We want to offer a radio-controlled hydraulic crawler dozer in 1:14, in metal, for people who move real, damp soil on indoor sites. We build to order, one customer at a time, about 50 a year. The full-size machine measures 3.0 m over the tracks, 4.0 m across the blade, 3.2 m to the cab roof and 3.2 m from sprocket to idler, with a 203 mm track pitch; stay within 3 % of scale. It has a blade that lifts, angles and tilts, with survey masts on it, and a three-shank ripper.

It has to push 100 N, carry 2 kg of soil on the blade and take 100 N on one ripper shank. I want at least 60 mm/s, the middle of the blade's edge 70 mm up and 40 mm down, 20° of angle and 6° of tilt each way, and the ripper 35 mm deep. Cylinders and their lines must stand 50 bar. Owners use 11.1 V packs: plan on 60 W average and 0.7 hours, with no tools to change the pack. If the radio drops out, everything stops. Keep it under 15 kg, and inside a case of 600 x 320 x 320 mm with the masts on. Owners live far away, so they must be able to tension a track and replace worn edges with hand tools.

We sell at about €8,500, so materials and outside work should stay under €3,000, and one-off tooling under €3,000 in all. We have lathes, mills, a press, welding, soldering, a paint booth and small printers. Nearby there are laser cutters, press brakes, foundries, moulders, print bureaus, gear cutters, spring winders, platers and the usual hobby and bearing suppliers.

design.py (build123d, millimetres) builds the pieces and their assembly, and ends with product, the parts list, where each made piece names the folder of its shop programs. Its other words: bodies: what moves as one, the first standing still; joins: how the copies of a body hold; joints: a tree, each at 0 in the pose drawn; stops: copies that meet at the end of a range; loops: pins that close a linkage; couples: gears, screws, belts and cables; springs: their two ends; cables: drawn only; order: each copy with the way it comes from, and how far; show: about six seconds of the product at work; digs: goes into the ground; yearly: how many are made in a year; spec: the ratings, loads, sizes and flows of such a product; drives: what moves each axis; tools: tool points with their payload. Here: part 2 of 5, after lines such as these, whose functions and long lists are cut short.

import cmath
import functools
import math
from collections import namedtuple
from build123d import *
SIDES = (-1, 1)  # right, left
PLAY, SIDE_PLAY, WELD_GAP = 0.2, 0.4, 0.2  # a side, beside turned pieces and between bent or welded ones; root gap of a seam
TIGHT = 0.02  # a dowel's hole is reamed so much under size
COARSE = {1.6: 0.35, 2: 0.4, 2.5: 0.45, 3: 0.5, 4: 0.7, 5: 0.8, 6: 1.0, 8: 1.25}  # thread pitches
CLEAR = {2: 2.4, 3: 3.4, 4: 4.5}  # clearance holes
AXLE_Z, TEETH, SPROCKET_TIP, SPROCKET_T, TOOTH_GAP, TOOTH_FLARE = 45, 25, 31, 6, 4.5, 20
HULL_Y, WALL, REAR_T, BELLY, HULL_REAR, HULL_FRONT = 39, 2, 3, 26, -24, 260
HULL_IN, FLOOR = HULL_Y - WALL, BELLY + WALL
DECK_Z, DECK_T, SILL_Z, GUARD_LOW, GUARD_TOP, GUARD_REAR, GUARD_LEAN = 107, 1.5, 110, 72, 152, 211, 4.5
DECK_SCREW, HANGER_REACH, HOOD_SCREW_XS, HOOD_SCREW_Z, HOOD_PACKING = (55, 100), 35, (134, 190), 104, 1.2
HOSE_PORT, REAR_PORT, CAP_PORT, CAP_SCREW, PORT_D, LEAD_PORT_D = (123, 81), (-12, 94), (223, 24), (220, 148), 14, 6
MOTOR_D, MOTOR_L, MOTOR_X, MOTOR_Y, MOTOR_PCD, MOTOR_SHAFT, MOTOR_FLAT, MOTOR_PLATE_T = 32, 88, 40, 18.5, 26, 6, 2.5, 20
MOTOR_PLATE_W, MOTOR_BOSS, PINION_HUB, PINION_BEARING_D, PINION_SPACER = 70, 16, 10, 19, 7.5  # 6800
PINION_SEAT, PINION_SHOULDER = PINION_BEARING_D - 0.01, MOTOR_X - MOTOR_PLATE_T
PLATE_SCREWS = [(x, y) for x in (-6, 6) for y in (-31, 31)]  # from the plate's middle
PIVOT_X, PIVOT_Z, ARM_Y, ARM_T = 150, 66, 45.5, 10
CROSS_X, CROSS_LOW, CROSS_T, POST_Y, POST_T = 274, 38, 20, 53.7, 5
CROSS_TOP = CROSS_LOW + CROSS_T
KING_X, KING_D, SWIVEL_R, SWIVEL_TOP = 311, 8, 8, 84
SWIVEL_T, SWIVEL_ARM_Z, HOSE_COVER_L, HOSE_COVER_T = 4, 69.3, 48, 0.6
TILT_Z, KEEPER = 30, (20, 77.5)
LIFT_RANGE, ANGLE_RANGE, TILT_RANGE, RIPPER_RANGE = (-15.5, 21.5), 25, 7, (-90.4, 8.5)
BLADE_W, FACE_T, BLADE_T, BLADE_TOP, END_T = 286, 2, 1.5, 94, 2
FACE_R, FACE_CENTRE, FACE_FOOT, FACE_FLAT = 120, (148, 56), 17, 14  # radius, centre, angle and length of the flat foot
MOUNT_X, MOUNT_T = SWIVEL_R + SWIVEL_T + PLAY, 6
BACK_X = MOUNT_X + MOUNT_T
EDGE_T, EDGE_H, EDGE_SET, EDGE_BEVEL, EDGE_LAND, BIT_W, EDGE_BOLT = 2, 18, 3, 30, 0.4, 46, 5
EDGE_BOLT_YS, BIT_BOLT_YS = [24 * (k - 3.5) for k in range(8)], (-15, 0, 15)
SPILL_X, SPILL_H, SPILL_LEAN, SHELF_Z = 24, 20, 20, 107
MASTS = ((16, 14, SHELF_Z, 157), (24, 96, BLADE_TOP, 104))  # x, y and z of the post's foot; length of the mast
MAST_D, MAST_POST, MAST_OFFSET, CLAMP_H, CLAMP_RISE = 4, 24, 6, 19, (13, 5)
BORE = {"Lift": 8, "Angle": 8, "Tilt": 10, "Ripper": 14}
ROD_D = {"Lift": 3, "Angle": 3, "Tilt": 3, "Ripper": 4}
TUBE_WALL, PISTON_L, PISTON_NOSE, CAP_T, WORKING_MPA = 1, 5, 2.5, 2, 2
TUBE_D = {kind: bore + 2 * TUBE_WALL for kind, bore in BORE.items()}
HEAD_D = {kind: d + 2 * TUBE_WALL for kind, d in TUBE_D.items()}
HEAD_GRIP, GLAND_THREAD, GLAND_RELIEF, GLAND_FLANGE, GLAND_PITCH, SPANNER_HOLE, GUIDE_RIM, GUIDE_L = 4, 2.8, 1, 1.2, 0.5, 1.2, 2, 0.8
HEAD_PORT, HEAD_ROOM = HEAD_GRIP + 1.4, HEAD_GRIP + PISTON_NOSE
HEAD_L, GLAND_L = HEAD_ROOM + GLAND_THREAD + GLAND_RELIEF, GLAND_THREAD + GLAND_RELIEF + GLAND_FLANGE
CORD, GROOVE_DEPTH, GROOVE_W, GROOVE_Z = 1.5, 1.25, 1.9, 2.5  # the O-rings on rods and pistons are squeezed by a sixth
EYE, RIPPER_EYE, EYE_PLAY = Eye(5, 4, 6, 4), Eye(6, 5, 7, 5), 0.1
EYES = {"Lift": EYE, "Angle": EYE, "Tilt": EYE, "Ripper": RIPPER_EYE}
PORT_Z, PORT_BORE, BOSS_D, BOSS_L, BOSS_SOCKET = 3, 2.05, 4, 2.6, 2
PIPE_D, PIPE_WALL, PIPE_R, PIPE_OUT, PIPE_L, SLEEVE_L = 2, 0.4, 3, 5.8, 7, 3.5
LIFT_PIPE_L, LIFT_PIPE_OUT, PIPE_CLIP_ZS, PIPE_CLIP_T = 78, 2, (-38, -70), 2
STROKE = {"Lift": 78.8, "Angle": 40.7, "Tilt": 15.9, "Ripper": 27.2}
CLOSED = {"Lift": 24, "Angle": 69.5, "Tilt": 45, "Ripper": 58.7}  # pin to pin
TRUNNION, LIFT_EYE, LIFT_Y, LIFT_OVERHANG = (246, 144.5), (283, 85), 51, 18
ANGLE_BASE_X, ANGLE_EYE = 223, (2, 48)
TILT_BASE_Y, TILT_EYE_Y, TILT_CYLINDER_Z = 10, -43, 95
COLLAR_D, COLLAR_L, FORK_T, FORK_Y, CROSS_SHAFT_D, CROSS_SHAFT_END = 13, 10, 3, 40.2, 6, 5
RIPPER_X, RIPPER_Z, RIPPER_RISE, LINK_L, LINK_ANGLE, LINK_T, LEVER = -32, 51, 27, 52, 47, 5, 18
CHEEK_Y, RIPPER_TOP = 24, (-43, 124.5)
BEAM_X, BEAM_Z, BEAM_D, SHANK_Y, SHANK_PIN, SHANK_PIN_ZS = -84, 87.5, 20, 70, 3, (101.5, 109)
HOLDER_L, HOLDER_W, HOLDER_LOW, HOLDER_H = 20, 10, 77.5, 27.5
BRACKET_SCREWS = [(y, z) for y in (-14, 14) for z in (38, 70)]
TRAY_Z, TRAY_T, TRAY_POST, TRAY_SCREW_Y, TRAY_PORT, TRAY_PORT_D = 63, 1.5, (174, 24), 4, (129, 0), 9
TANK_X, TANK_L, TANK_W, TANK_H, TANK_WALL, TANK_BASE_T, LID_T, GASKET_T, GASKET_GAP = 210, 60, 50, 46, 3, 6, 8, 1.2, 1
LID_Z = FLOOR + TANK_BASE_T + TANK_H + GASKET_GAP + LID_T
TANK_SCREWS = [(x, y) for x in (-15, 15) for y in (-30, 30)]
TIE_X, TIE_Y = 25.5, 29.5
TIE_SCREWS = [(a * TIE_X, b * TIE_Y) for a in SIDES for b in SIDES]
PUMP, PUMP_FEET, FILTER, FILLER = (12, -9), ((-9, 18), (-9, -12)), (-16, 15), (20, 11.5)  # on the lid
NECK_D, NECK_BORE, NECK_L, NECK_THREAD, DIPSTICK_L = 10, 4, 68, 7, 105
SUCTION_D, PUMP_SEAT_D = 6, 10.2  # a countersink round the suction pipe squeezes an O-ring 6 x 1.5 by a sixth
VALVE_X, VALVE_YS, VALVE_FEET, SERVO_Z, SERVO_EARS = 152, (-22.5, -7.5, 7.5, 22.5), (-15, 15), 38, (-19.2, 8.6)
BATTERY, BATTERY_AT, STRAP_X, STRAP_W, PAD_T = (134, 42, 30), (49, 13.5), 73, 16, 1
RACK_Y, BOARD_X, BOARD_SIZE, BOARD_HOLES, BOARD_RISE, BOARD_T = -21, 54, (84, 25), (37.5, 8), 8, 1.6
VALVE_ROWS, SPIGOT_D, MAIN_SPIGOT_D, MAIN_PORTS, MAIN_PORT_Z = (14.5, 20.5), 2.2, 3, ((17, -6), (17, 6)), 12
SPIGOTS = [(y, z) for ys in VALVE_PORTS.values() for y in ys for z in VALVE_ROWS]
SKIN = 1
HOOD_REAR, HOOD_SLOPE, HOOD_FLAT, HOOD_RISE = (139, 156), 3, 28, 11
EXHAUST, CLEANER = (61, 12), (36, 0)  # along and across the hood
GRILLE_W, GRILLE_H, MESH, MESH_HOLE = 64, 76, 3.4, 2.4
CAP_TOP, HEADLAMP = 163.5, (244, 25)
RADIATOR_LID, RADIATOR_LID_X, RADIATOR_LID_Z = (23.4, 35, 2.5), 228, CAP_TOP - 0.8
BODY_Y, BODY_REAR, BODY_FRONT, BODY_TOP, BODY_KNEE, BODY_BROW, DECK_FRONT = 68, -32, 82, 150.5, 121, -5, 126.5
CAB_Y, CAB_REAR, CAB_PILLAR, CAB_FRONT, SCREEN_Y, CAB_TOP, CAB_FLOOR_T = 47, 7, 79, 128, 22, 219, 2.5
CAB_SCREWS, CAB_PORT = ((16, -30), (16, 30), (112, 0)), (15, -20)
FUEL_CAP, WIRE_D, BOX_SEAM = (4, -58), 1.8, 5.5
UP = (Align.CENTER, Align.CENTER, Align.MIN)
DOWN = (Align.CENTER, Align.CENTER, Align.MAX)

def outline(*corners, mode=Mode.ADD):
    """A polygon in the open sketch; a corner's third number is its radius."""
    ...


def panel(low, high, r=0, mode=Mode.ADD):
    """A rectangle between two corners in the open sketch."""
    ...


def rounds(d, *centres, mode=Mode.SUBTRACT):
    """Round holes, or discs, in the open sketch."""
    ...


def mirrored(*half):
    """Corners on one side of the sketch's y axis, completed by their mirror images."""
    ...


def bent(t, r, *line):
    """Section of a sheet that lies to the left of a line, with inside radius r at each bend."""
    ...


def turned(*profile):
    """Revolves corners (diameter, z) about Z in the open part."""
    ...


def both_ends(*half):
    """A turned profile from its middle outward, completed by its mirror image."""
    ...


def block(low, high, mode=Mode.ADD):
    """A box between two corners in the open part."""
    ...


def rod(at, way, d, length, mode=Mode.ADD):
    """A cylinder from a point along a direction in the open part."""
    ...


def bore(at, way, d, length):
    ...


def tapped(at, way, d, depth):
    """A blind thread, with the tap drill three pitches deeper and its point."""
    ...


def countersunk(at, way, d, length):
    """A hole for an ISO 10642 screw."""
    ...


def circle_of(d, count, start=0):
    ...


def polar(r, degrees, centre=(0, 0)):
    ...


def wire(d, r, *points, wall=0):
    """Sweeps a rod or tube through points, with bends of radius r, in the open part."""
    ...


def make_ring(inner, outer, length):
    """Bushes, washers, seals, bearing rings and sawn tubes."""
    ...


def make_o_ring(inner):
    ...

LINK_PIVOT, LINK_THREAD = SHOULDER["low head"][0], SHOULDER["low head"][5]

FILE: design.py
def make_motor_plate():
    """Stands on the hull's floor, clear of both walls."""
    with BuildPart() as plate:
        with BuildSketch():
            panel((-MOTOR_PLATE_W / 2, FLOOR), (MOTOR_PLATE_W / 2, TRAY_Z))
            for s in SIDES:
                rounds(PINION_SEAT, (s * MOTOR_Y, AXLE_Z))
                rounds(CLEAR[3], *[(s * MOTOR_Y + y, AXLE_Z + z) for y, z in circle_of(MOTOR_PCD, 4, 45)])
        extrude(amount=MOTOR_PLATE_T / 2, both=True)
        for s in SIDES:
            tapped((s * TRAY_SCREW_Y, TRAY_Z, 0), (0, -1, 0), 2, 5.5)
        for x, y in PLATE_SCREWS:
            tapped((y, FLOOR, x), (0, 1, 0), 3, 4.8)
    return plate.part


# ---------------------------------------------------------------- cylinders


def tube_length(kind):
    return CAP_T + PISTON_L + STROKE[kind]


def pin_z(kind):
    """Where the trunnion or the base eye's pin lies on the tube's axis."""
    return tube_length(kind) + PISTON_NOSE + GLAND_L - LIFT_OVERHANG if kind == "Lift" else -CAP_T - EYES[kind].length


def rod_length(kind):
    return pin_z(kind) + CLOSED[kind] - EYES[kind].pin / 2 - 0.3 - CAP_T - 0.5


def eye_thread(kind):
    return EYES[kind].length - (EYES[kind].pin + EYE_PLAY) / 2


def make_tube(kind):
    inside, length = BORE[kind], tube_length(kind)
    with BuildPart() as tube:
        turned((inside, 0), (TUBE_D[kind], 0), (TUBE_D[kind], length), (inside + 0.5, length), (inside, length - 0.6))  # the chamfer leads the piston's ring in
        bore((0, 0, PORT_Z), (1, 0, 0), PORT_BORE, TUBE_D[kind])
    return tube.part


def make_rod(kind):
    d, length = ROD_D[kind], rod_length(kind)
    with BuildPart() as piston_rod:
        turned((0, 0), (d - 0.7, 0), (d, 0.35), (d, length - 0.35), (d - 0.7, length), (0, length))
    return piston_rod.part


def make_end_cap(kind):
    """Silver-soldered into the tube; all but the lift cylinders' have a stud for an eye."""
    d, stud, end = TUBE_D[kind], ROD_D[kind], CAP_T + eye_thread(kind)
    neck = stud - 1.4 * COARSE[stud]
    back = [(0, -end), (neck, -end), (stud, (stud - neck) / 2 - end), (stud, -CAP_T - 1), (neck, -CAP_T - 1), (neck, -CAP_T), (d - 0.6, -CAP_T), (d, 0.3 - CAP_T)]
    with BuildPart() as cap:
        turned(*([(0, -CAP_T), (d - 2, -CAP_T), (d, 1 - CAP_T)] if kind == "Lift" else back), (d, 0), (BORE[kind] - 0.1, 0), (BORE[kind] - 0.1, CAP_T), (0, CAP_T))
    return cap.part


def make_cylinder_head(kind):
    """Silver-soldered over the tube's mouth, it carries the rod side's port and the gland's thread."""
    d, outside = TUBE_D[kind], HEAD_D[kind]
    with BuildPart() as head:
        turned((d + 0.05, 0), (outside - 0.6, 0), (outside, 0.3), (outside, HEAD_L), (d, HEAD_L), (d, HEAD_ROOM), (d - GLAND_PITCH, HEAD_ROOM), (d - GLAND_PITCH, HEAD_GRIP), (d + 0.05, HEAD_GRIP))
        bore((0, 0, HEAD_PORT), (1, 0, 0), PORT_BORE, outside)
    return head.part


def spanner_holes(kind):
    return [(s * (TUBE_D[kind] / 2 - 1.3), 0, GLAND_L) for s in SIDES]


def make_gland(kind):
    """Screws into the head with a pin spanner, and bears no pipe. The rod's O-ring goes in from inside, so that the oil presses it against solid brass."""
    d, inside, seat = TUBE_D[kind], ROD_D[kind], GLAND_L - GLAND_FLANGE
    root, groove, guide = d - 1.4 * GLAND_PITCH, inside + 2 * GROOVE_DEPTH, inside + 2 * GUIDE_RIM
    with BuildPart() as gland:
        turned((guide, 0), (root, 0), (d, 0.7), (d, GLAND_THREAD), (root, GLAND_THREAD), (root, seat), (HEAD_D[kind], seat), (HEAD_D[kind], GLAND_L - 0.4), (HEAD_D[kind] - 0.8, GLAND_L),
               (inside + 0.05, GLAND_L), (inside + 0.05, GUIDE_L + GROOVE_W), (groove, GUIDE_L + GROOVE_W), (groove, GUIDE_L), (guide, GUIDE_L))
        for spot in spanner_holes(kind):
            bore(spot, (0, 0, -1), SPANNER_HOLE, GLAND_FLANGE)
            with Locations(Plane((*spot[:2], seat), z_dir=(0, 0, -1)).location):
                Cone(SPANNER_HOLE / 2, 0, 0.3 * SPANNER_HOLE, align=UP, mode=Mode.SUBTRACT)
    return gland.part


def make_rod_guide(kind):
    """Pressed into the gland, it shuts the O-ring's groove."""
    inside, d = ROD_D[kind] + 0.05, ROD_D[kind] + 2 * GUIDE_RIM
    with BuildPart() as guide:
        turned((inside, 0), (d + 0.05, 0), (d + 0.05, GUIDE_L - 0.15), (d - 0.1, GUIDE_L), (inside, GUIDE_L))
    return guide.part


def make_piston(kind):
    """Tail and nose keep both ports open, and the ring clear of them, at the ends of the stroke."""
    d, groove, hub = BORE[kind] - 0.08, BORE[kind] - 2 * GROOVE_DEPTH, ROD_D[kind] + 2
    land, front, end = GROOVE_Z - 0.7, GROOVE_Z + GROOVE_W, PISTON_L + PISTON_NOSE
    with BuildPart() as piston:
        turned((ROD_D[kind], 0), (hub, 0), (hub, land), (d, land), (d, GROOVE_Z), (groove, GROOVE_Z), (groove, front), (d, front), (d, PISTON_L), (hub, PISTON_L), (hub, end), (ROD_D[kind], end))
    return piston.part


def make_piston_ring(kind):
    return make_o_ring(BORE[kind] - 2 * GROOVE_DEPTH)


def make_eye(kind):
    thick, radius, length, pin = EYES[kind]
    with BuildPart() as eye:
        with BuildSketch():
            Circle(radius)
            panel((0, -thick / 2), (length, thick / 2))
            rounds(pin + EYE_PLAY, (0, 0))
        extrude(amount=thick / 2, both=True)
        bore((0, 0, 0), (1, 0, 0), ROD_D[kind], length)
    return eye.part


def make_port_boss():
    """Silver-soldered onto a barrel, whose skin is z = 0; a pipe stands on the floor of its socket."""
    way, floor = PIPE_D - 2 * PIPE_WALL, BOSS_L - BOSS_SOCKET
    with BuildPart() as boss:
        turned((way, -0.7), (PIPE_D, -0.7), (PIPE_D, 0), (BOSS_D, 0), (BOSS_D, BOSS_L), (PORT_BORE, BOSS_L), (PORT_BORE, floor), (way, floor))
    return boss.part


# Oil pipes, from the bosses: x leaves the barrel's skin, z runs toward the rod.
PIPE_ROOT = (BOSS_L - BOSS_SOCKET, 0, 0)
PIPES = {
    "port": (PIPE_ROOT, (PIPE_OUT, 0, 0), (PIPE_OUT, 0, -PIPE_L)),
    **{hand: (PIPE_ROOT, (7, 0, 0), (7, 0, -22), (LIFT_PIPE_OUT, 0, -32), (LIFT_PIPE_OUT, 0, -LIFT_PIPE_L), (6, -s * 8.5, -LIFT_PIPE_L), (6, -s * 8.5, PIPE_L - LIFT_PIPE_L))
       for s, hand in zip(SIDES, ("right", "left"))},
}


def make_pipe(kind):
    with BuildPart() as pipe:
        wire(PIPE_D, PIPE_R, *PIPES[kind], wall=PIPE_WALL)
    return pipe.part


def make_pipe_clip():
    """A saddle between a lift barrel, whose axis is z, and its long pipe."""
    out = HEAD_D["Lift"] / 2 + LIFT_PIPE_OUT
    with BuildPart() as clip:
        with BuildSketch():
            panel((4, -2.2), (out, 2.2))
            rounds(TUBE_D["Lift"] + 0.05, (0, 0))
            rounds(PORT_BORE, (out, 0))
        extrude(amount=PIPE_CLIP_T / 2, both=True)
    return clip.part


def make_trunnion_collar():
    with BuildPart() as collar:
        turned(*both_ends((COLLAR_D, COLLAR_L / 2 - 0.4), (COLLAR_D - 0.8, COLLAR_L / 2), (TUBE_D["Lift"] + 0.1, COLLAR_L / 2)))
        bore((-COLLAR_D, 0, 0), (1, 0, 0), 2.05, 2 * COLLAR_D)
    return collar.part


def make_lift_fork():
    """Holds a lift cylinder's collar on the points of two set screws; the cylinder's axis is z, the hull lies toward -y."""
    inner, root = COLLAR_D / 2 + 0.1, FORK_Y - LIFT_Y
    with BuildPart() as fork:
        with BuildSketch():
            outline(*mirrored((inner - 1, root, 2), (inner + FORK_T, root + 4, 2), (inner + FORK_T, 3.5, 1), (inner, 3.5), (inner, -inner, 2)))
        extrude(amount=COLLAR_L / 2, both=True)
        bore((-COLLAR_D, 0, 0), (1, 0, 0), 3, 2 * COLLAR_D)
        bore((0, root, 0), (0, 1, 0), CROSS_SHAFT_END, -root)
    return fork.part


def make_cross_shaft():
    end, seat = LIFT_Y - COLLAR_D / 2 - 0.3, CROSS_SHAFT_END + 0.03
    with BuildPart() as shaft:
        turned(*both_ends((CROSS_SHAFT_D, FORK_Y), (seat, FORK_Y), (seat, end - 0.3), (seat - 0.6, end), (0, end)))
    return shaft.part


# ---------------------------------------------------------------- push frame and swivel


def make_push_arm():
    with BuildPart() as arm:
        with BuildSketch():
            outline((PIVOT_X - 9, PIVOT_Z - 9, 8), (200, 50), (CROSS_X, CROSS_LOW), (CROSS_X, CROSS_TOP), (ANGLE_BASE_X + 8, 64.5), (ANGLE_BASE_X + 4.5, SWIVEL_ARM_Z), (ANGLE_BASE_X - 8, SWIVEL_ARM_Z),
                    (PIVOT_X - 9, PIVOT_Z + 9, 8))
            rounds(6, (PIVOT_X, PIVOT_Z))
        extrude(amount=ARM_T / 2, both=True)
        tapped((ANGLE_BASE_X, SWIVEL_ARM_Z, 0), (0, -1, 0), 3, 5)
    return arm.part


def make_cross_member():
    """Seen from above, with the kingpin at the origin and forward along y."""
    back = CROSS_X - KING_X
    with BuildPart() as member:
        with BuildSketch():
            outline(*mirrored((POST_Y, back), (POST_Y, -17, 6), (0, 8.3, 7.5)))
            rounds(KING_D, (0, 0))
        extrude(amount=CROSS_T)
    return member.part


def make_lift_post():
    x, z = LIFT_EYE
    with BuildPart() as post:
        with BuildSketch():
            outline((x - 4, CROSS_LOW + 5, 4), (x + 11, CROSS_LOW + 5, 4), (x + 11, CROSS_TOP + 2), (x + 3.5, z + 4.5, 3.5), (x - 5, z + 4.5, 3.5), (x - 5, z - 6), (x - 1, CROSS_TOP + 2))
            rounds(EYE.pin, LIFT_EYE)
        extrude(amount=POST_T / 2, both=True)
    return post.part


def make_post_plate():
    with BuildPart() as plate:
        with BuildSketch():
            outline((-7.5, 0, 1.5), (0, -3.5, 3), (7.5, 0, 1.5), (0, 3.5, 3))
        extrude(amount=SKIN / 2, both=True)
    return plate.part


def make_hose_cover():
    """A channel on the push arm, open at both ends."""
    with BuildPart() as cover:
        with BuildSketch(Plane.YZ):
            bent(HOSE_COVER_T, HOSE_COVER_T, (ARM_T / 2, 0), (ARM_T / 2, 8), (-ARM_T / 2, 8), (-ARM_T / 2, 0))
        extrude(amount=HOSE_COVER_L)
    return cover.part


def make_kingpin():
    """Pressed into the cross member, whose top is z = 0."""
    top = SWIVEL_TOP - CROSS_TOP + PLAY / 2
    with BuildPart() as pin:
        turned((0, -CROSS_T), (KING_D - 0.8, -CROSS_T), (KING_D + 0.03, 1 - CROSS_T), (KING_D + 0.03, 0), (KING_D - 0.05, 0.2), (KING_D - 0.05, top), (KING_D + 5, top), (KING_D + 5, top + 1.5), (KING_D + 3, top + 2.5), (0, top + 2.5))
    return pin.part


def make_swivel_tube():
    high = SWIVEL_TOP - CROSS_TOP
    with BuildPart() as tube:
        turned((KING_D + 0.05, 0), (2 * SWIVEL_R - 1, 0), (2 * SWIVEL_R, 0.5), (2 * SWIVEL_R, high - 0.5), (2 * SWIVEL_R - 1, high), (KING_D + 0.05, high))
    return tube.part


def make_swivel_plate():
    y, z = KEEPER
    radius, middle = math.hypot(y, z - TILT_Z), math.degrees(math.atan2(y, z - TILT_Z))
    with BuildPart() as plate:
        with BuildSketch():
            outline((-8, TILT_Z - 8, 6), (8, TILT_Z - 8, 6), (33, z - 8, 4), (33, z + 7, 4), (TILT_BASE_Y + 6, z + 9), (TILT_BASE_Y + 4, TILT_CYLINDER_Z + 4, 3), (TILT_BASE_Y - 4, TILT_CYLINDER_Z + 4, 3),
                    (TILT_BASE_Y - 6, z + 8), (-33, z + 7, 4), (-33, z - 8, 4))
            for s in SIDES:
                SlotArc(Edge.make_circle(radius, Plane((0, TILT_Z)), 90 + s * middle - TILT_RANGE - 0.5, 90 + s * middle + TILT_RANGE + 0.5), 4.3, mode=Mode.SUBTRACT)
            rounds(6, (0, TILT_Z))
            rounds(3, (TILT_BASE_Y, TILT_CYLINDER_Z))
        extrude(amount=SWIVEL_T)
    return plate.part


def make_swivel_arm():
    """Seen from above, with forward along y."""
    x, y = ANGLE_EYE
    with BuildPart() as arm:
        with BuildSketch():
            outline(*mirrored((0, -13, 12), (y + 4, x - 3.5, 3), (y + 4, x + 4, 3), (33, SWIVEL_R)))
            rounds(2 * SWIVEL_R + 0.1, (0, 0))
            panel((-3, 0), (3, SWIVEL_R), mode=Mode.SUBTRACT)
            rounds(3, (-y, x), (y, x))
        extrude(amount=-SWIVEL_T)
    return arm.part


# ---------------------------------------------------------------- blade

FACE_TOP = math.degrees(math.asin((BLADE_TOP - FACE_CENTRE[1]) / FACE_R))
FOOT = polar(FACE_R, 180 + FACE_FOOT, FACE_CENTRE)
# The flat foot of the blade's face: x across, y up the face, z out of it.
FOOT_PLANE = Plane((FOOT[0], 0, FOOT[1]), x_dir=(0, 1, 0), z_dir=(math.cos(math.radians(FACE_FOOT)), 0, math.sin(math.radians(FACE_FOOT))))
BIT_YS = [s * (BLADE_W - BIT_W) / 2 for s in SIDES]
ALL_BOLT_YS = EDGE_BOLT_YS + [y + k for y in BIT_YS for k in BIT_BOLT_YS]


def face_line(behind):
    """Top, middle, foot and lower end of the face's section, so far behind its front."""
    top, middle, foot = (polar(FACE_R + behind, 180 + a, FACE_CENTRE) for a in (-FACE_TOP, 0, FACE_FOOT))
    return top, middle, foot, polar(FACE_FLAT, FACE_FOOT - 90, foot)


def make_blade_face():
    front, back = face_line(0), face_line(FACE_T)
    with BuildPart() as face:
        with BuildSketch(Plane.XZ):
            with BuildLine():
                ThreePointArc(*front[:3])
                Polyline(front[2], front[3], back[3], back[2])
                ThreePointArc(*back[:3])
                Line(back[0], front[0])
            make_face()
        extrude(amount=BLADE_W / 2, both=True)
        with BuildSketch(FOOT_PLANE):
            rounds(2, *[(y, -EDGE_SET - EDGE_BOLT) for y in ALL_BOLT_YS], mode=Mode.ADD)
        extrude(amount=-FACE_T, mode=Mode.SUBTRACT)
    return face.part


def back_line():
    """The outside of the box behind the face, from the top lip down."""
    behind = face_line(FACE_T + 0.02)
    heel = polar(3, FACE_FOOT - 90, behind[2])
    lip = FACE_CENTRE[0] - math.sqrt((FACE_R + FACE_T + 0.02) ** 2 - (BLADE_TOP - BLADE_T - FACE_CENTRE[1]) ** 2)
    return (lip, BLADE_TOP), (BACK_X, BLADE_TOP), (BACK_X, 26), (heel[0] - 1.2, heel[1] - 0.4)


def make_blade_back():
    x, y, z, _ = MASTS[1]
    with BuildPart() as back:
        with BuildSketch(Plane.XZ):
            bent(BLADE_T, BLADE_T, *back_line())
        extrude(amount=BLADE_W / 2 - END_T, both=True)
        bore((x, y, z), (0, 0, -1), 3, BLADE_T)
    return back.part


def make_blade_end():
    top, middle, foot, _ = face_line(FACE_T)
    heel = polar(7, FACE_FOOT - 90, foot)
    with BuildPart() as end:
        with BuildSketch():
            with BuildLine():
                ThreePointArc(top, middle, foot)
                Polyline(foot, heel, (BACK_X, 25), (BACK_X, BLADE_TOP + 1), (BACK_X + 7, BLADE_TOP + 5), top)
            make_face()
            rounds(3, (BACK_X + 7, BLADE_TOP + 1))  # lifting eye
        extrude(amount=END_T / 2, both=True)
    return end.part


def make_blade_mount():
    y, z = KEEPER
    with BuildPart() as mount:
        with BuildSketch():
            outline((-12, TILT_Z - 7, 5), (12, TILT_Z - 7, 5), (34, z - 6, 5), (34, BLADE_TOP - 8, 3), (TILT_EYE_Y + 6, BLADE_TOP - 8), (TILT_EYE_Y + 5, TILT_CYLINDER_Z + 5, 3), (TILT_EYE_Y - 5, TILT_CYLINDER_Z + 5, 3),
                    (TILT_EYE_Y - 5, z - 6, 5))
            rounds(4, (0, TILT_Z))
            rounds(3, (-y, z), (y, z))
            rounds(5.1, (TILT_EYE_Y, TILT_CYLINDER_Z))
        extrude(amount=MOUNT_T)
    return mount.part


def make_tilt_boss():
    """Silver-soldered into the mount, it reaches back to the tilt cylinder's eye."""
    with BuildPart() as boss:
        turned((3, -4), (4.4, -4), (5, -3.7), (5, 0), (8, 0), (8, MOUNT_X - SWIVEL_R), (3, MOUNT_X - SWIVEL_R))
    return boss.part


def make_cutting_edge(width, bolts):
    """Its top edge lies on the x axis, its back on z = 0."""
    with BuildPart() as edge:
        with BuildSketch(Plane.YZ):
            outline((0, 0), (0, EDGE_T), (-EDGE_H, EDGE_T), (-EDGE_H, EDGE_T - EDGE_LAND), ((EDGE_T - EDGE_LAND) / math.tan(math.radians(EDGE_BEVEL)) - EDGE_H, 0))
        extrude(amount=width / 2 - 0.15, both=True)
        for x in bolts:
            countersunk((x, -EDGE_BOLT, EDGE_T), (0, 0, -1), 2, EDGE_T)
    return edge.part


SPILL_PLANE = Plane((SPILL_X, 0, BLADE_TOP), x_dir=(0, 1, 0), z_dir=(math.cos(math.radians(SPILL_LEAN)), 0, -math.sin(math.radians(SPILL_LEAN))))


def spill_back(z):
    """x of the spill plate's back at a height."""
    return SPILL_X + (z - BLADE_TOP) * math.tan(math.radians(SPILL_LEAN)) - BLADE_T / math.cos(math.radians(SPILL_LEAN))


def make_spill_plate():
    with BuildPart() as plate:
        with BuildSketch():
            outline(*mirrored((88, 0), (88, 2), (22, SPILL_H, 6)))
        extrude(amount=-BLADE_T)
    return plate.part


SHIELD_FOOT, SHIELD_SLOPE, SHIELD_L = (-70, 96.5), 15, 44


def make_cylinder_shield():
    """Slopes up toward the middle, over the tilt cylinder; x is forward."""
    front = lambda along: spill_back(SHIELD_FOOT[1] + along * math.sin(math.radians(SHIELD_SLOPE)))
    with BuildPart() as shield:
        with BuildSketch():
            outline((front(0), 0), (front(SHIELD_L), SHIELD_L), (2, SHIELD_L, 1), (2, 26, 3), (10, 0, 1))
        extrude(amount=SKIN)
    return shield.part


def make_mast_shelf():
    x, y, _, _ = MASTS[0]
    with BuildPart() as shelf:
        with BuildSketch():
            outline((spill_back(SHELF_Z - BLADE_T), -12), (spill_back(SHELF_Z - BLADE_T), 30), (8, 30, 2), (8, -2, 2), (14, -12, 2))
            rounds(3, (x, y))
        extrude(amount=-BLADE_T)
    return shelf.part


def make_lifting_eye():
    with BuildPart() as eye:
        with BuildSketch():
            outline((-3.5, 0), (3.5, 0), (3.5, 8, 3.4), (-3.5, 8, 3.4))
            rounds(3.6, (0, 4.5))
        extrude(amount=BLADE_T / 2, both=True)
    return eye.part


def make_mast_post():
    with BuildPart() as post:
        turned((0, -2), (2.4, -2), (2.9, -1.75), (2.9, 0), (6, 0), (6, 3), (MAST_D, 4.5), (MAST_D, MAST_POST - 0.3), (MAST_D - 0.6, MAST_POST), (0, MAST_POST))
    return post.part


def make_mast_clamp():
    with BuildPart() as clamp:
        with BuildSketch(Plane.XZ):
            outline((-7, 7, 1), (0, 1.5), (MAST_OFFSET, 1.5), (MAST_OFFSET, CLAMP_H - 1.5), (0, CLAMP_H - 1.5), (-7, CLAMP_H - 7, 1))
        extrude(amount=3.2, both=True)
        rod((MAST_OFFSET, 0, 0), (0, 0, 1), 7, CLAMP_H)
        bore((0, 0, 0), (0, 0, 1), MAST_D + 0.2, CLAMP_H)
        bore((MAST_OFFSET, 0, 2), (0, 0, 1), MAST_D + 0.2, CLAMP_H)
    return clamp.part


def make_mast(k):
    return make_ring(MAST_D - 1, MAST_D, MASTS[k][3])


def make_mast_disc():
    with BuildPart() as disc:
        turned((MAST_D + 0.2, -5), (6.5, -5), (8, -1.5), (22, 0.5), (22, 2), (14, 4), (0, 4.6), (0, 0), (MAST_D + 0.2, 0))
    return disc.part


# ---------------------------------------------------------------- ripper

LINK_END = polar(LINK_L, 180 - LINK_ANGLE, (RIPPER_X, RIPPER_Z))
LINK_IN = CHEEK_Y - SIDE_PLAY - LINK_T


def make_ripper_bracket():
    """Wraps round the hull's rear."""
    t, y = WALL, HULL_Y + WALL + 0.5
    with BuildPart() as bracket:
        with BuildSketch():
            bent(t, t, (0, y), (HULL_REAR - t, y), (HULL_REAR - t, -y), (0, -y))
        extrude(amount=DECK_Z)
        with BuildSketch(Plane.XZ):
            outline((HULL_REAR - t, 32), (HULL_REAR + 2.5, 32), (HULL_REAR + 2.5, 68), (-2, 68, 2), (-2, 76, 2), (-16, 97), (HULL_REAR - t, 97))
        extrude(amount=y, both=True, mode=Mode.INTERSECT)
        for s in SIDES:  # the wings begin above the final drives
            block((HULL_REAR - t, s * (HULL_Y - 3), 0), (0, s * y, 68), Mode.SUBTRACT)
        for y, z in BRACKET_SCREWS:
            bore((HULL_REAR - t, y, z), (1, 0, 0), CLEAR[3], t)
        block((HULL_REAR - t, REAR_PORT[0] - 9, REAR_PORT[1] - 9.5), (HULL_REAR, REAR_PORT[0] + 9, 97), Mode.SUBTRACT)  # the hoses' grommet
    return bracket.part


def make_ripper_cheek():
    x, z = RIPPER_TOP
    with BuildPart() as cheek:
        with BuildSketch():
            outline((HULL_REAR - WALL, 40), (HULL_REAR - WALL, 96), (BODY_REAR - 2, 98), (x + 6, z + 6, 5), (x - 7, z + 6, 5), (RIPPER_X - 8, RIPPER_Z + RIPPER_RISE), (RIPPER_X - 8, RIPPER_Z - 6, 4))
            rounds(LINK_PIVOT, (RIPPER_X, RIPPER_Z), (RIPPER_X, RIPPER_Z + RIPPER_RISE))
            rounds(RIPPER_EYE.pin - TIGHT, RIPPER_TOP)
        extrude(amount=LINK_T / 2, both=True)
    return cheek.part


def make_ripper_link(lower):
    with BuildPart() as link:
        with BuildSketch():
            with Locations((LINK_L / 2, 0)):
                SlotCenterToCenter(LINK_L, 10)
            rounds(LINK_THREAD, (0, 0), (LINK_L, 0))
            if lower:
                rounds(RIPPER_EYE.pin - TIGHT, (LEVER, 0))
        extrude(amount=LINK_T / 2, both=True)
    return link.part


def make_link_web():
    with BuildPart() as web:
        with BuildSketch():
            panel((38, -LINK_IN), (LINK_L - 5, LINK_IN))
        extrude(amount=1, both=True)
    return web.part


def make_beam_plate():
    x, z = LINK_END
    with BuildPart() as plate:
        with BuildSketch():
            outline((BEAM_X, BEAM_Z - 12), (x + 7, z - 6, 5), (x + 4, z + 12), (x + 6.5, z + RIPPER_RISE + 6, 4.5), (x - 5, z + RIPPER_RISE + 6, 4.5), (BEAM_X - 9, BEAM_Z + 8))
            rounds(BEAM_D + 7, (BEAM_X, BEAM_Z), mode=Mode.ADD)
            rounds(BEAM_D + 0.2, (BEAM_X, BEAM_Z))
            rounds(LINK_PIVOT, (x, z), (x, z + RIPPER_RISE))
            rounds(2.5, (x - 3, z + RIPPER_RISE - 7))
        extrude(amount=LINK_T / 2, both=True)
    return plate.part


def make_spacer(reach):
    """Keeps the ripper cylinder's eye in the middle of its pin."""
    return make_ring(RIPPER_EYE.pin + 0.2, RIPPER_EYE.pin + 2, reach - RIPPER_EYE.thick / 2 - PLAY - SIDE_PLAY)


def make_beam_tube():
    return make_ring(BEAM_D - 4, BEAM_D, SHANK_Y - HOLDER_W)


def make_shank_holder():
    with BuildPart() as holder:
        with BuildSketch():
            RectangleRounded(HOLDER_L, HOLDER_W, 2.5)
            RectangleRounded(HOLDER_L - 4, HOLDER_W - 4, 0.5, mode=Mode.SUBTRACT)
        extrude(amount=HOLDER_H)
        bore((0, -HOLDER_W, SHANK_PIN_ZS[0] - HOLDER_LOW), (0, 1, 0), SHANK_PIN + 0.1, 2 * HOLDER_W)
    return holder.part


def make_beam_cap():
    with BuildPart() as cap:
        turned((0, 0), (BEAM_D - 1, 0), (BEAM_D - 1, 1.2), (BEAM_D - 2.6, 2), (0, 2))
    return cap.part


def make_shank():
    """x counts from the beam's middle."""
    with BuildPart() as shank:
        with BuildSketch():
            outline((-7.6, 113, 1), (-7.6, HOLDER_LOW - 2), (-6, 70), (-6.5, 54, 12), (4, 42.5), (8, 41.5), (23, 33.5), (24, 34.5), (17, 49), (13.5, 50), (7.6, 58, 8), (7.6, 113, 1), (2.5, 113), (2, 117, 1.5), (-2, 117, 1.5), (-2.5, 113))
            rounds(SHANK_PIN + 0.1, *[(0, z) for z in SHANK_PIN_ZS])
            rounds(2.6, (9.5, 47))
        extrude(amount=LINK_T / 2, both=True)
    return shank.part


# ---------------------------------------------------------------- oil supply and electrics

BOARD_POSTS = [(BOARD_X + a * BOARD_HOLES[0], RACK_Y + b * BOARD_HOLES[1]) for a in SIDES for b in SIDES]


def make_tray():
    with BuildPart() as tray:
        with BuildSketch():
            wide, narrow, step = HULL_IN - 0.5, 30, PIVOT_X - 12
            outline((HULL_REAR + REAR_T + 1, -wide, 2), (step, -wide, 2), (step, -narrow), (TRAY_POST[0] + 5, -narrow, 2), (TRAY_POST[0] + 5, narrow, 2), (step, narrow), (step, wide, 2), (HULL_REAR + REAR_T + 1, wide, 2))
            for y0, y1 in ((BATTERY_AT[1] - BATTERY[1] / 2 - 1.5, BATTERY_AT[1] - BATTERY[1] / 2), (BATTERY_AT[1] + BATTERY[1] / 2, wide)):  # for the battery's strap
                panel((STRAP_X - STRAP_W / 2 - 0.5, y0), (STRAP_X + STRAP_W / 2 + 0.5, y1), mode=Mode.SUBTRACT)
            rounds(TRAY_PORT_D, TRAY_PORT)  # motor leads
            rounds(CLEAR[3], *[(TRAY_POST[0], s * TRAY_POST[1]) for s in SIDES], *[(VALVE_X + 13, y) for y in VALVE_FEET], *BOARD_POSTS)
        extrude(amount=TRAY_T)
        for s in SIDES:
            countersunk((MOTOR_X - MOTOR_PLATE_T / 2, s * TRAY_SCREW_Y, TRAY_T), (0, 0, -1), 2, TRAY_T)
    return tray.part


def make_tank_base():
    with BuildPart() as base:
        with BuildSketch():
            RectangleRounded(TANK_L, 2 * HULL_IN - 5, 4)
            rounds(3, *TANK_SCREWS)
            rounds(4, *TIE_SCREWS)
        extrude(amount=TANK_BASE_T)
    return base.part


def make_tank_wall(high=TANK_H):
    with BuildPart() as wall:
        with BuildSketch():
            RectangleRounded(TANK_L, TANK_W, 4)
            RectangleRounded(TANK_L - 2 * TANK_WALL, TANK_W - 2 * TANK_WALL, 1, mode=Mode.SUBTRACT)
        extrude(amount=high)
    return wall.part


def make_tank_gasket():
    return make_tank_wall(GASKET_T)


def make_tank_lid():
    """Comes off with pump and filter, so that the tank can be washed out."""
    with BuildPart() as lid:
        with BuildSketch():
            RectangleRounded(TANK_L, TANK_W, 4)
            with GridLocations(2 * TIE_X, 1, 2, 1):
                RectangleRounded(TANK_L - 2 * TIE_X, 2 * HULL_IN - 5, 4)
            rounds(CLEAR[4], *TIE_SCREWS)
            rounds(SUCTION_D + 0.2, PUMP)
            rounds(8, FILTER, FILLER)
        extrude(amount=-LID_T)
        with Locations(PUMP):
            Cone(SUCTION_D / 2, PUMP_SEAT_D / 2, (PUMP_SEAT_D - SUCTION_D) / 2, align=DOWN, mode=Mode.SUBTRACT)
        for x, y in PUMP_FEET:  # blind, so that no oil creeps up them
            tapped((PUMP[0] + x, PUMP[1] + y, 0), (0, 0, -1), 3, 4.5)
    return lid.part


def make_filler_neck():
    """Rises from the tank's lid to the radiator lid."""
    with BuildPart() as neck:
        turned((NECK_BORE, -NECK_THREAD), (6.3, -NECK_THREAD), (8, 0.85 - NECK_THREAD), (8, -2), (6.3, -2), (6.3, 0), (NECK_D, 0), (NECK_D, NECK_L), (NECK_BORE, NECK_L))
    return neck.part

def make_filler_plug():
    """The neck's top is z = 0; the radiator lid is its handle."""
    top = RADIATOR_LID_Z - LID_Z - NECK_L
    with BuildPart() as plug:
        turned((0, -DIPSTICK_L), (1.5, -DIPSTICK_L), (1.5, -8), (NECK_BORE - 1, -8), (NECK_BORE + 0.3, -7), (NECK_BORE + 0.3, 0), (NECK_D, 0), (NECK_D, top), (0, top))
        bore((1.2, 0, -8), (0, 0, 1), 0.6, 8 + top)  # vents the tank
    return plug.part


def make_strainer():
    """The suction pipe's end is z = 0."""
    with BuildPart() as strainer:
        turned((0, -2), (12, -2), (12, 8), (SUCTION_D, 8), (SUCTION_D, 0), (0, 0))
    return strainer.part


SUCTION_L = LID_T + GASKET_GAP + TANK_H - 3


def make_pump():
    """Gear pump with relief valve and brushless motor, on a foot; the suction pipe hangs in the tank."""
    with BuildPart() as pump:
        block((-13, -16, 0), (16, 15, 3))
        block((-13, 0, 0), (-5, 22, 3))
        block((-4, -15, 3), (16, 15, 33))
        rod((-4, 0, 19), (-1, 0, 0), 18, 8)
        rod((-12, 0, 19), (-1, 0, 0), 28, 30)
        rod((0, 0, 0), (0, 0, -1), SUCTION_D, SUCTION_L)
        rod((6, -6, 33), (0, 0, 1), 8, 7)  # relief valve
        rod((6, 7, 33), (0, 0, 1), MAIN_SPIGOT_D, 6)  # pressure port
        for x, y in PUMP_FEET:
            bore((x, y, 0), (0, 0, 1), CLEAR[3], 3)
    return pump.part


def make_filter():
    with BuildPart() as can:
        turned((0, -9), (8, -9), (8, 0), (14, 0), (14, 30, 2), (MAIN_SPIGOT_D, 30), (MAIN_SPIGOT_D, 36), (0, 36))
    return can.part


def make_valve_block():
    """Four rotary valves in a row under a frame for their servos."""
    with BuildPart() as valves:
        block((-9, -29.5, 0), (9, 29.5, SERVO_Z - 14))
        block((9, -10, 0), (20, 10, MAIN_PORT_Z))
        block((9, -20, 0), (17, 20, 3))
        block((-23, -30.5, SERVO_Z - 3), (12, 30.5, SERVO_Z))
        for s in SIDES:
            block((-9, s * 29, 12), (9, s * 30.5, SERVO_Z - 3))
        for y in VALVE_YS:
            rod((0, y, SERVO_Z - 14), (0, 0, 1), 8, 5)
            bore((0, y, SERVO_Z - 11.5), (0, 0, 1), 4.8, 3)  # socket for the servo's spline
            block((-17, y - 6.3, SERVO_Z - 3), (6.4, y + 6.3, SERVO_Z), Mode.SUBTRACT)
            for x in SERVO_EARS:
                bore((x, y, SERVO_Z), (0, 0, -1), 2, 3)
        for y, z in SPIGOTS:
            rod((-9, y, z), (-1, 0, 0), SPIGOT_D, 4)
        for x, y in MAIN_PORTS:  # pressure and return
            rod((x, y, MAIN_PORT_Z), (0, 0, 1), MAIN_SPIGOT_D, 6)
        for y in VALVE_FEET:
            bore((13, y, 0), (0, 0, 1), CLEAR[3], 3)
    return valves.part


def make_servo():
    """Hangs with its output down; its ears lie on z = 0."""
    with BuildPart() as servo:
        block((-16.7, -6.1, -4.3), (6.1, 6.1, 18.4))
        block((-21.4, -6.1, 0), (10.9, 6.1, 2.5))
        rod((0, 0, -4.3), (0, 0, -1), 11.6, 4)
        rod((0, 0, -8.3), (0, 0, -1), 4.8, 3)
        for x in SERVO_EARS:
            bore((x, 0, 0), (0, 0, 1), 2.1, 2.5)
    return servo.part


@functools.cache
def make_case(length, width, high):
    """Battery, controllers, receiver and sound module."""
    with BuildPart() as case:
        Box(length, width, high, align=UP)
        fillet(case.edges().filter_by(Axis.X), 1.5)
    return case.part


def make_grommet(inside, hole, wall, lip):
    """The panel lies below z = 0."""
    rim, r = hole + 2 * lip, 0.4 * lip
    with BuildPart() as grommet:
        turned((inside, lip, r / 2), (rim, lip, r), (rim, 0, r), (hole, 0), (hole, -wall), (rim, -wall, r), (rim, -wall - lip, r), (inside, -wall - lip, r / 2))
    return grommet.part


def make_battery_pad():
    with BuildPart() as pad:
        Box(BATTERY[0], BATTERY[1], PAD_T, align=UP)
    return pad.part


def make_battery_strap():
    with BuildPart() as strap:
        with BuildSketch(Plane.YZ):
            panel((-BATTERY[1] / 2 - 0.8, -TRAY_T - 0.8), (BATTERY[1] / 2 + 0.8, PAD_T + BATTERY[2] + 0.8), 0.8)
            panel((-BATTERY[1] / 2, -TRAY_T), (BATTERY[1] / 2, PAD_T + BATTERY[2]), mode=Mode.SUBTRACT)
        extrude(amount=STRAP_W / 2, both=True)
    return strap.part


def make_power_board():
    with BuildPart() as board:
        with BuildSketch():
            Rectangle(*BOARD_SIZE)
            with GridLocations(2 * BOARD_HOLES[0], 2 * BOARD_HOLES[1], 2, 2):
                Circle(1.6, mode=Mode.SUBTRACT)
        extrude(amount=BOARD_T)
    return board.part


def make_speaker():
    with BuildPart() as speaker:
        turned((0, 1.5), (33, 1), (34.8, 0), (40, 0), (40, 2), (17, 3), (17, 5.5), (0, 5.5))
    return speaker.part


def make_toggle_switch():
    with BuildPart() as switch:
        block((-6.5, -4, -10), (6.5, 4, 0))
        for s in SIDES:  # terminals
            block((s * 2, -1, -14), (s * 2.8, 1, -10))
        turned((0, 0), (6, 0), (6, 5), (2.4, 5), (3, 11, 1.3), (0, 11))
    return switch.part


# ---------------------------------------------------------------- hood

HOOD = Pos(HOOD_REAR[0], 0, HOOD_REAR[1]) * Rot(0, HOOD_SLOPE, 0)  # the hood top's lower edges lie on its z = 0
HOOD_L = GUARD_REAR - HOOD_REAR[0] - 0.5
DARK_PANEL = ((146, 150.5), (136.5, 116), (196, 142.5), (196, 146.5))


def make_hood_top():
    with BuildPart() as top:
        with BuildSketch(Plane.YZ.offset(-10)):
            bent(SKIN, 2, (HULL_Y, 0.75), (HOOD_FLAT, HOOD_RISE + 0.75), (-HOOD_FLAT, HOOD_RISE + 0.75), (-HULL_Y, 0.75))
        extrude(amount=HOOD_L + 10)
        with BuildSketch():
            outline((-9, -SCREEN_Y), (-5, 3 - HOOD_FLAT), (-5, -HULL_Y), (HOOD_L - 0.5, -HULL_Y), (HOOD_L - 0.5, HULL_Y), (-5, HULL_Y), (-5, HOOD_FLAT - 3), (-9, SCREEN_Y))
            rounds(4.1, EXHAUST, CLEANER)
            rounds(WIRE_D + 0.1, *[(x, s * HOOD_RAIL_Y) for x in HOOD_RAIL_XS for s in SIDES])
        extrude(amount=2 * HOOD_RISE, both=True, mode=Mode.INTERSECT)
        for s in SIDES:  # each flank has its vents, and a corner cut back to the cowl
            with BuildSketch(Plane((0, s * HULL_Y, 0.75), x_dir=(1, 0, 0), z_dir=(0, s * HOOD_RISE, HULL_Y - HOOD_FLAT))):
                outline((-5, 0), (0.5, 0), (-5, -s * 12))
                for k in range(8):
                    panel((28 + 3.4 * k, -s * 3), (29.6 + 3.4 * k, -s * 8.5))
            extrude(amount=2 * SKIN, both=True, mode=Mode.SUBTRACT)
    return top.part


def make_hood_side():
    top = lambda x: HOOD_REAR[1] - (x - HOOD_REAR[0]) * math.tan(math.radians(HOOD_SLOPE))
    with BuildPart() as side:
        with BuildSketch():
            outline((CAB_FRONT + 0.5, SILL_Z), (203.5, SILL_Z), (GUARD_REAR - 0.5, top(GUARD_REAR - 0.5)), HOOD_REAR)
            outline(*[(*c, 1) for c in DARK_PANEL], mode=Mode.SUBTRACT)
            for k in range(8):  # louvre slots fill a triangle
                z = 120.5 + 2.5 * k
                panel((163 + 4.9 * k, z), (200.5 + 0.35 * k, z + 1.3), mode=Mode.SUBTRACT)
        extrude(amount=SKIN / 2, both=True)
    return side.part


def make_hood_panel():
    """Lies behind the side's opening."""
    with BuildPart() as plate:
        with BuildSketch():
            outline((144, 152.5, 1), (134, 113, 1), (198, 141, 1), (198, 148.5, 1))
            for k in range(2):
                panel((150, 143 - 3 * k), (184 - 6 * k, 144.2 - 3 * k), mode=Mode.SUBTRACT)
        extrude(amount=SKIN / 2, both=True)
    return plate.part


def make_hood_tab():
    """Reaches down inside the hull; a packing strip sets it off from the hood's side."""
    with BuildPart() as tab:
        with BuildSketch():
            panel((HOOD_SCREW_XS[0] - 2.5, HOOD_SCREW_Z - 4), (HOOD_SCREW_XS[1] + 6, SILL_Z + 2.5), 1)
            rounds(2, *[(x, HOOD_SCREW_Z) for x in HOOD_SCREW_XS])
        extrude(amount=WALL / 2, both=True)
    return tab.part


def make_hood_strip():
    with BuildPart() as strip:
        with BuildSketch():
            panel((HOOD_SCREW_XS[0] - 2.5, SILL_Z), (HOOD_SCREW_XS[1] + 6, SILL_Z + 2.5))
        extrude(amount=HOOD_PACKING / 2, both=True)
    return strip.part


def make_hood_latch():
    with BuildPart() as latch:
        with BuildSketch():
            RectangleRounded(6, 7, 1)
            panel((-1.8, -2), (1.8, -0.6), mode=Mode.SUBTRACT)
        extrude(amount=SKIN / 2, both=True)
    return latch.part


def make_cowl():
    """Closes the hood's rear against the cab."""
    y, x = HULL_Y - SKIN, CAB_FRONT + 0.4
    with BuildPart() as cowl:
        for z, corner in ((SILL_Z, x + 0.1), (HOOD_REAR[1] - 0.5, HOOD_REAR[0] - 0.1)):
            with BuildSketch(Plane.XY.offset(z)):
                outline((x, -SCREEN_Y), (corner, -y), (corner + 2.5, -y), (x + 2, -SCREEN_Y), (x + 2, SCREEN_Y), (corner + 2.5, y), (corner, y), (x, SCREEN_Y))
        loft(ruled=True)
    return cowl.part


def make_exhaust_base():
    with BuildPart() as base:
        turned((0, -2), (4, -2), (4, 0), (13, 0), (13, 1), (10, 1), (10, 11.5), (9, 12), (6.9, 12), (6.9, 17), (0, 17))
    return base.part


EXHAUST_D, EXHAUST_WALL, EXHAUST_R = 8, 0.5, 14
EXHAUST_PATH = ((0, 0, 0), (0, 0, 30.5), (5, 0, 36.5))


def make_exhaust_pipe():
    with BuildPart() as pipe:
        wire(EXHAUST_D, EXHAUST_R, *EXHAUST_PATH, wall=EXHAUST_WALL)
    return pipe.part


def make_precleaner():
    with BuildPart() as cleaner:
        turned((0, -2), (4, -2), (4, 0), (10, 0), (10, 1), (6, 1), (6, 8), (12, 8), (16, 14), (16, 15.5), (6, 17.5), (4, 17.5), (4, 18.5), (0, 18.5))
    return cleaner.part


def make_guard_cap():
    """Tops the radiator guard and continues the hood's chamfers."""
    front = HULL_FRONT - (GUARD_TOP - GUARD_LOW) * math.tan(math.radians(GUARD_LEAN))
    with BuildPart() as cap:
        for z, y, rear, nose, r in ((GUARD_TOP, HULL_Y, GUARD_REAR, front, 4), (GUARD_TOP + 4, HULL_Y, GUARD_REAR + 0.3, front - 0.3, 4), (CAP_TOP, HOOD_FLAT + 5, GUARD_REAR + 1, front - 1.5, 4)):
            with BuildSketch(Plane.XY.offset(z)):
                outline((rear, -y), (nose, -y, r), (nose, y, r), (rear, y))
        loft(ruled=True)
        block((GUARD_REAR + 4, -HULL_IN + 0.2, GUARD_TOP - 4), (GUARD_REAR + 24, HULL_IN - 0.2, GUARD_TOP))  # spigot
        block((GUARD_REAR + 6, -31, GUARD_TOP - 4), (GUARD_REAR + 24, 31, GUARD_TOP + 1), Mode.SUBTRACT)  # open in front, for the filler neck
        block((GUARD_REAR + 3, -31, GUARD_TOP), (front - 4, 31, CAP_TOP - 2.5), Mode.SUBTRACT)
        with Locations((RADIATOR_LID_X, 0, RADIATOR_LID_Z)):  # seat of the radiator lid
            Box(RADIATOR_LID[0] + 0.6, RADIATOR_LID[1] + 0.6, 1, align=UP, mode=Mode.SUBTRACT)
        bore((TANK_X + FILLER[0], FILLER[1], CAP_TOP), (0, 0, -1), NECK_D + 1.5, 4)
        for s in SIDES:
            x, z = CAP_SCREW  # a lug with a brass insert
            block((x - 4, s * 31, z - 4), (x + 4, s * (HULL_IN - 0.2), GUARD_TOP))
            bore((x, s * HULL_IN, z), (0, -s, 0), 3, 6)
            bore((HEADLAMP[0] - 3, s * HEADLAMP[1], CAP_TOP), (0, 0, -1), 3, 4)
            bore((CAP_PORT[0], s * CAP_PORT[1], CAP_TOP), (0, 0, -1), 8, 4)  # hoses of the lift cylinders
    return cap.part


def make_radiator_lid():
    with BuildPart() as lid:
        with BuildSketch():
            RectangleRounded(*RADIATOR_LID[:2], 1)
            with GridLocations(4.2, 1, 5, 1):
                Rectangle(2, 25, mode=Mode.SUBTRACT)
        extrude(amount=RADIATOR_LID[2])
    return lid.part


def make_headlamp():
    with BuildPart() as lamp:
        with BuildSketch(Plane.XZ):
            outline((-8.5, 0), (7, 0), (8.5, 11.5, 2), (-1, 12, 5), (-8, 8, 4))
        extrude(amount=7, both=True)
        fillet([e for e in lamp.edges() if abs(e.center().Y) > 6.9 and e.center().Z > 0.1], 1.5)
        for y0, y1 in ((-5, -3), (-2.2, 2.2), (3, 5)):  # two guard bars stay
            block((4, y0, 2.5), (9, y1, 9.8), Mode.SUBTRACT)
        bore((5, 0, 6.5), (-1, 0, 0), 4, 9.5)  # LED 3
        bore((-3, 0, 0), (0, 0, 1), 3, 6.5)
    return lamp.part


def make_grille():
    with BuildPart() as grille:
        with BuildSketch(mode=Mode.PRIVATE) as rim:
            panel((-GRILLE_W / 2, 2), (GRILLE_W / 2, GRILLE_H + 2), 1.5)
        mesh = [Wire.make_circle(MESH_HOLE / 2, Plane(((k - 7.75 + row % 2 / 2) * MESH, 8 + row * 0.87 * MESH))) for row in range(19) for k in range(16)]
        extrude(Face(rim.face().outer_wire(), mesh), 0.8, dir=(0, 0, 1), clean=False)
    return grille.part


def make_grille_header():
    with BuildPart() as header:
        with BuildSketch():
            panel((-GRILLE_W / 2, GRILLE_H - 12), (GRILLE_W / 2, GRILLE_H + 2), 1.5)
        extrude(amount=1.5)
    return header.part


# ---------------------------------------------------------------- body and cab

RAIL_Y = BODY_Y - 4
HOOD_RAIL_XS, HOOD_RAIL_Y = (12, 66), HOOD_FLAT - 5
SLOPE = Plane((BODY_REAR, 0, BODY_KNEE), x_dir=(BODY_BROW - BODY_REAR, 0, BODY_TOP - BODY_KNEE), z_dir=(BODY_KNEE - BODY_TOP, 0, BODY_BROW - BODY_REAR))
TOP_RAIL_XS, SLOPE_RAIL_XS, FRONT_RAIL = (13, 39), (19, 35), (70, 118.5)
# Rails: corner points in their own plane; the legs of the first three end a skin's depth below z = 0.
RAILS = {
    "top": ((0, 0, -SKIN), (0, 0, 5), (TOP_RAIL_XS[1] - TOP_RAIL_XS[0], 0, 5), (TOP_RAIL_XS[1] - TOP_RAIL_XS[0], 0, -SKIN)),
    "slope": ((0, 0, -SKIN), (0, 0, 6), (SLOPE_RAIL_XS[1] - SLOPE_RAIL_XS[0], 0, 6), (SLOPE_RAIL_XS[1] - SLOPE_RAIL_XS[0], 0, -SKIN)),
    "hood": ((0, 0, -SKIN), (0, 0, 4), (HOOD_RAIL_XS[1] - HOOD_RAIL_XS[0], 0, 4), (HOOD_RAIL_XS[1] - HOOD_RAIL_XS[0], 0, -SKIN)),
    "front": ((FRONT_RAIL[0], 0, BODY_TOP), (FRONT_RAIL[0], 0, BODY_TOP + 5.5), (BODY_FRONT + 5, 0, BODY_TOP + 5.5), (BODY_FRONT + 5, 0, FRONT_RAIL[1]), (BODY_FRONT, 0, FRONT_RAIL[1])),
    "cab": ((0, 0, 0), (0, 0, 4.5), (12, 0, 4.5), (12, 0, 0)),
    **{f"{name} guard": ((0, 0, 0), (0, 0, 4.5), (17, s * 24, 4.5), (27, s * 20, 4.5), (27, s * 20, 0)) for s, name in zip(SIDES, ("right", "left"))},
}
RAIL_R = 2.8
GUARD_RAIL = (218, 137)


def make_rail(kind):
    with BuildPart() as rail:
        wire(WIRE_D, RAIL_R, *RAILS[kind])
    return rail.part


def make_deck():
    with BuildPart() as deck:
        with BuildSketch(Plane.YZ.offset(BODY_REAR)):
            bent(DECK_T, DECK_T, (BODY_Y, DECK_Z - 8), (BODY_Y, DECK_Z), (-BODY_Y, DECK_Z), (-BODY_Y, DECK_Z - 8))
        extrude(amount=DECK_FRONT - BODY_REAR)
        with BuildSketch(Plane.XY.offset(DECK_Z)):
            rounds(CLEAR[2], *CAB_SCREWS, mode=Mode.ADD)
            panel((-20, -34), (2, 34), 4)  # leads of the switch
            rounds(LEAD_PORT_D, CAB_PORT, mode=Mode.ADD)  # leads of the roof lamps
        extrude(amount=-DECK_T, mode=Mode.SUBTRACT)
    return deck.part


def make_deck_hanger():
    """Drops inside the hull's wall, its slot over the tip of the deck screw."""
    x, z = DECK_SCREW
    with BuildPart() as hanger:
        with BuildSketch():
            outline((x - HANGER_REACH, DECK_Z - DECK_T), (x - HANGER_REACH + 2, z - 3, 2), (x + HANGER_REACH - 2, z - 3, 2), (x + HANGER_REACH, DECK_Z - DECK_T))
            outline(*[(x + u, *rest) for u, *rest in mirrored((2.5, z - 3), (1.1, z - 1), (1.1, z + 2, 1))], mode=Mode.SUBTRACT)
        extrude(amount=1, both=True)
    return hanger.part


def make_deck_gusset():
    """Closes the deck's front end outside the hull; x runs outward."""
    with BuildPart() as gusset:
        with BuildSketch():
            outline((HULL_Y + 0.3, DECK_Z - DECK_T), (HULL_Y + 0.3, 93), (BODY_Y - DECK_T, DECK_Z - 8), (BODY_Y - DECK_T, DECK_Z - DECK_T - 2), (BODY_Y - DECK_T - 2, DECK_Z - DECK_T))
        extrude(amount=DECK_T / 2, both=True)
    return gusset.part


def make_step_tread():
    with BuildPart() as tread:
        with BuildSketch():
            outline((BODY_FRONT + 4, BODY_Y - 4, 1), (BODY_FRONT + 4, CAB_Y - 1, 1), (DECK_FRONT - 3, SCREEN_Y + 5, 1), (DECK_FRONT - 3, BODY_Y - 4, 1))
        extrude(amount=0.4, both=True)
    return tread.part


BODY_LINE = ((BODY_FRONT, DECK_Z), (BODY_FRONT, BODY_TOP), (BODY_BROW, BODY_TOP), (BODY_REAR, BODY_KNEE), (BODY_REAR, DECK_Z))
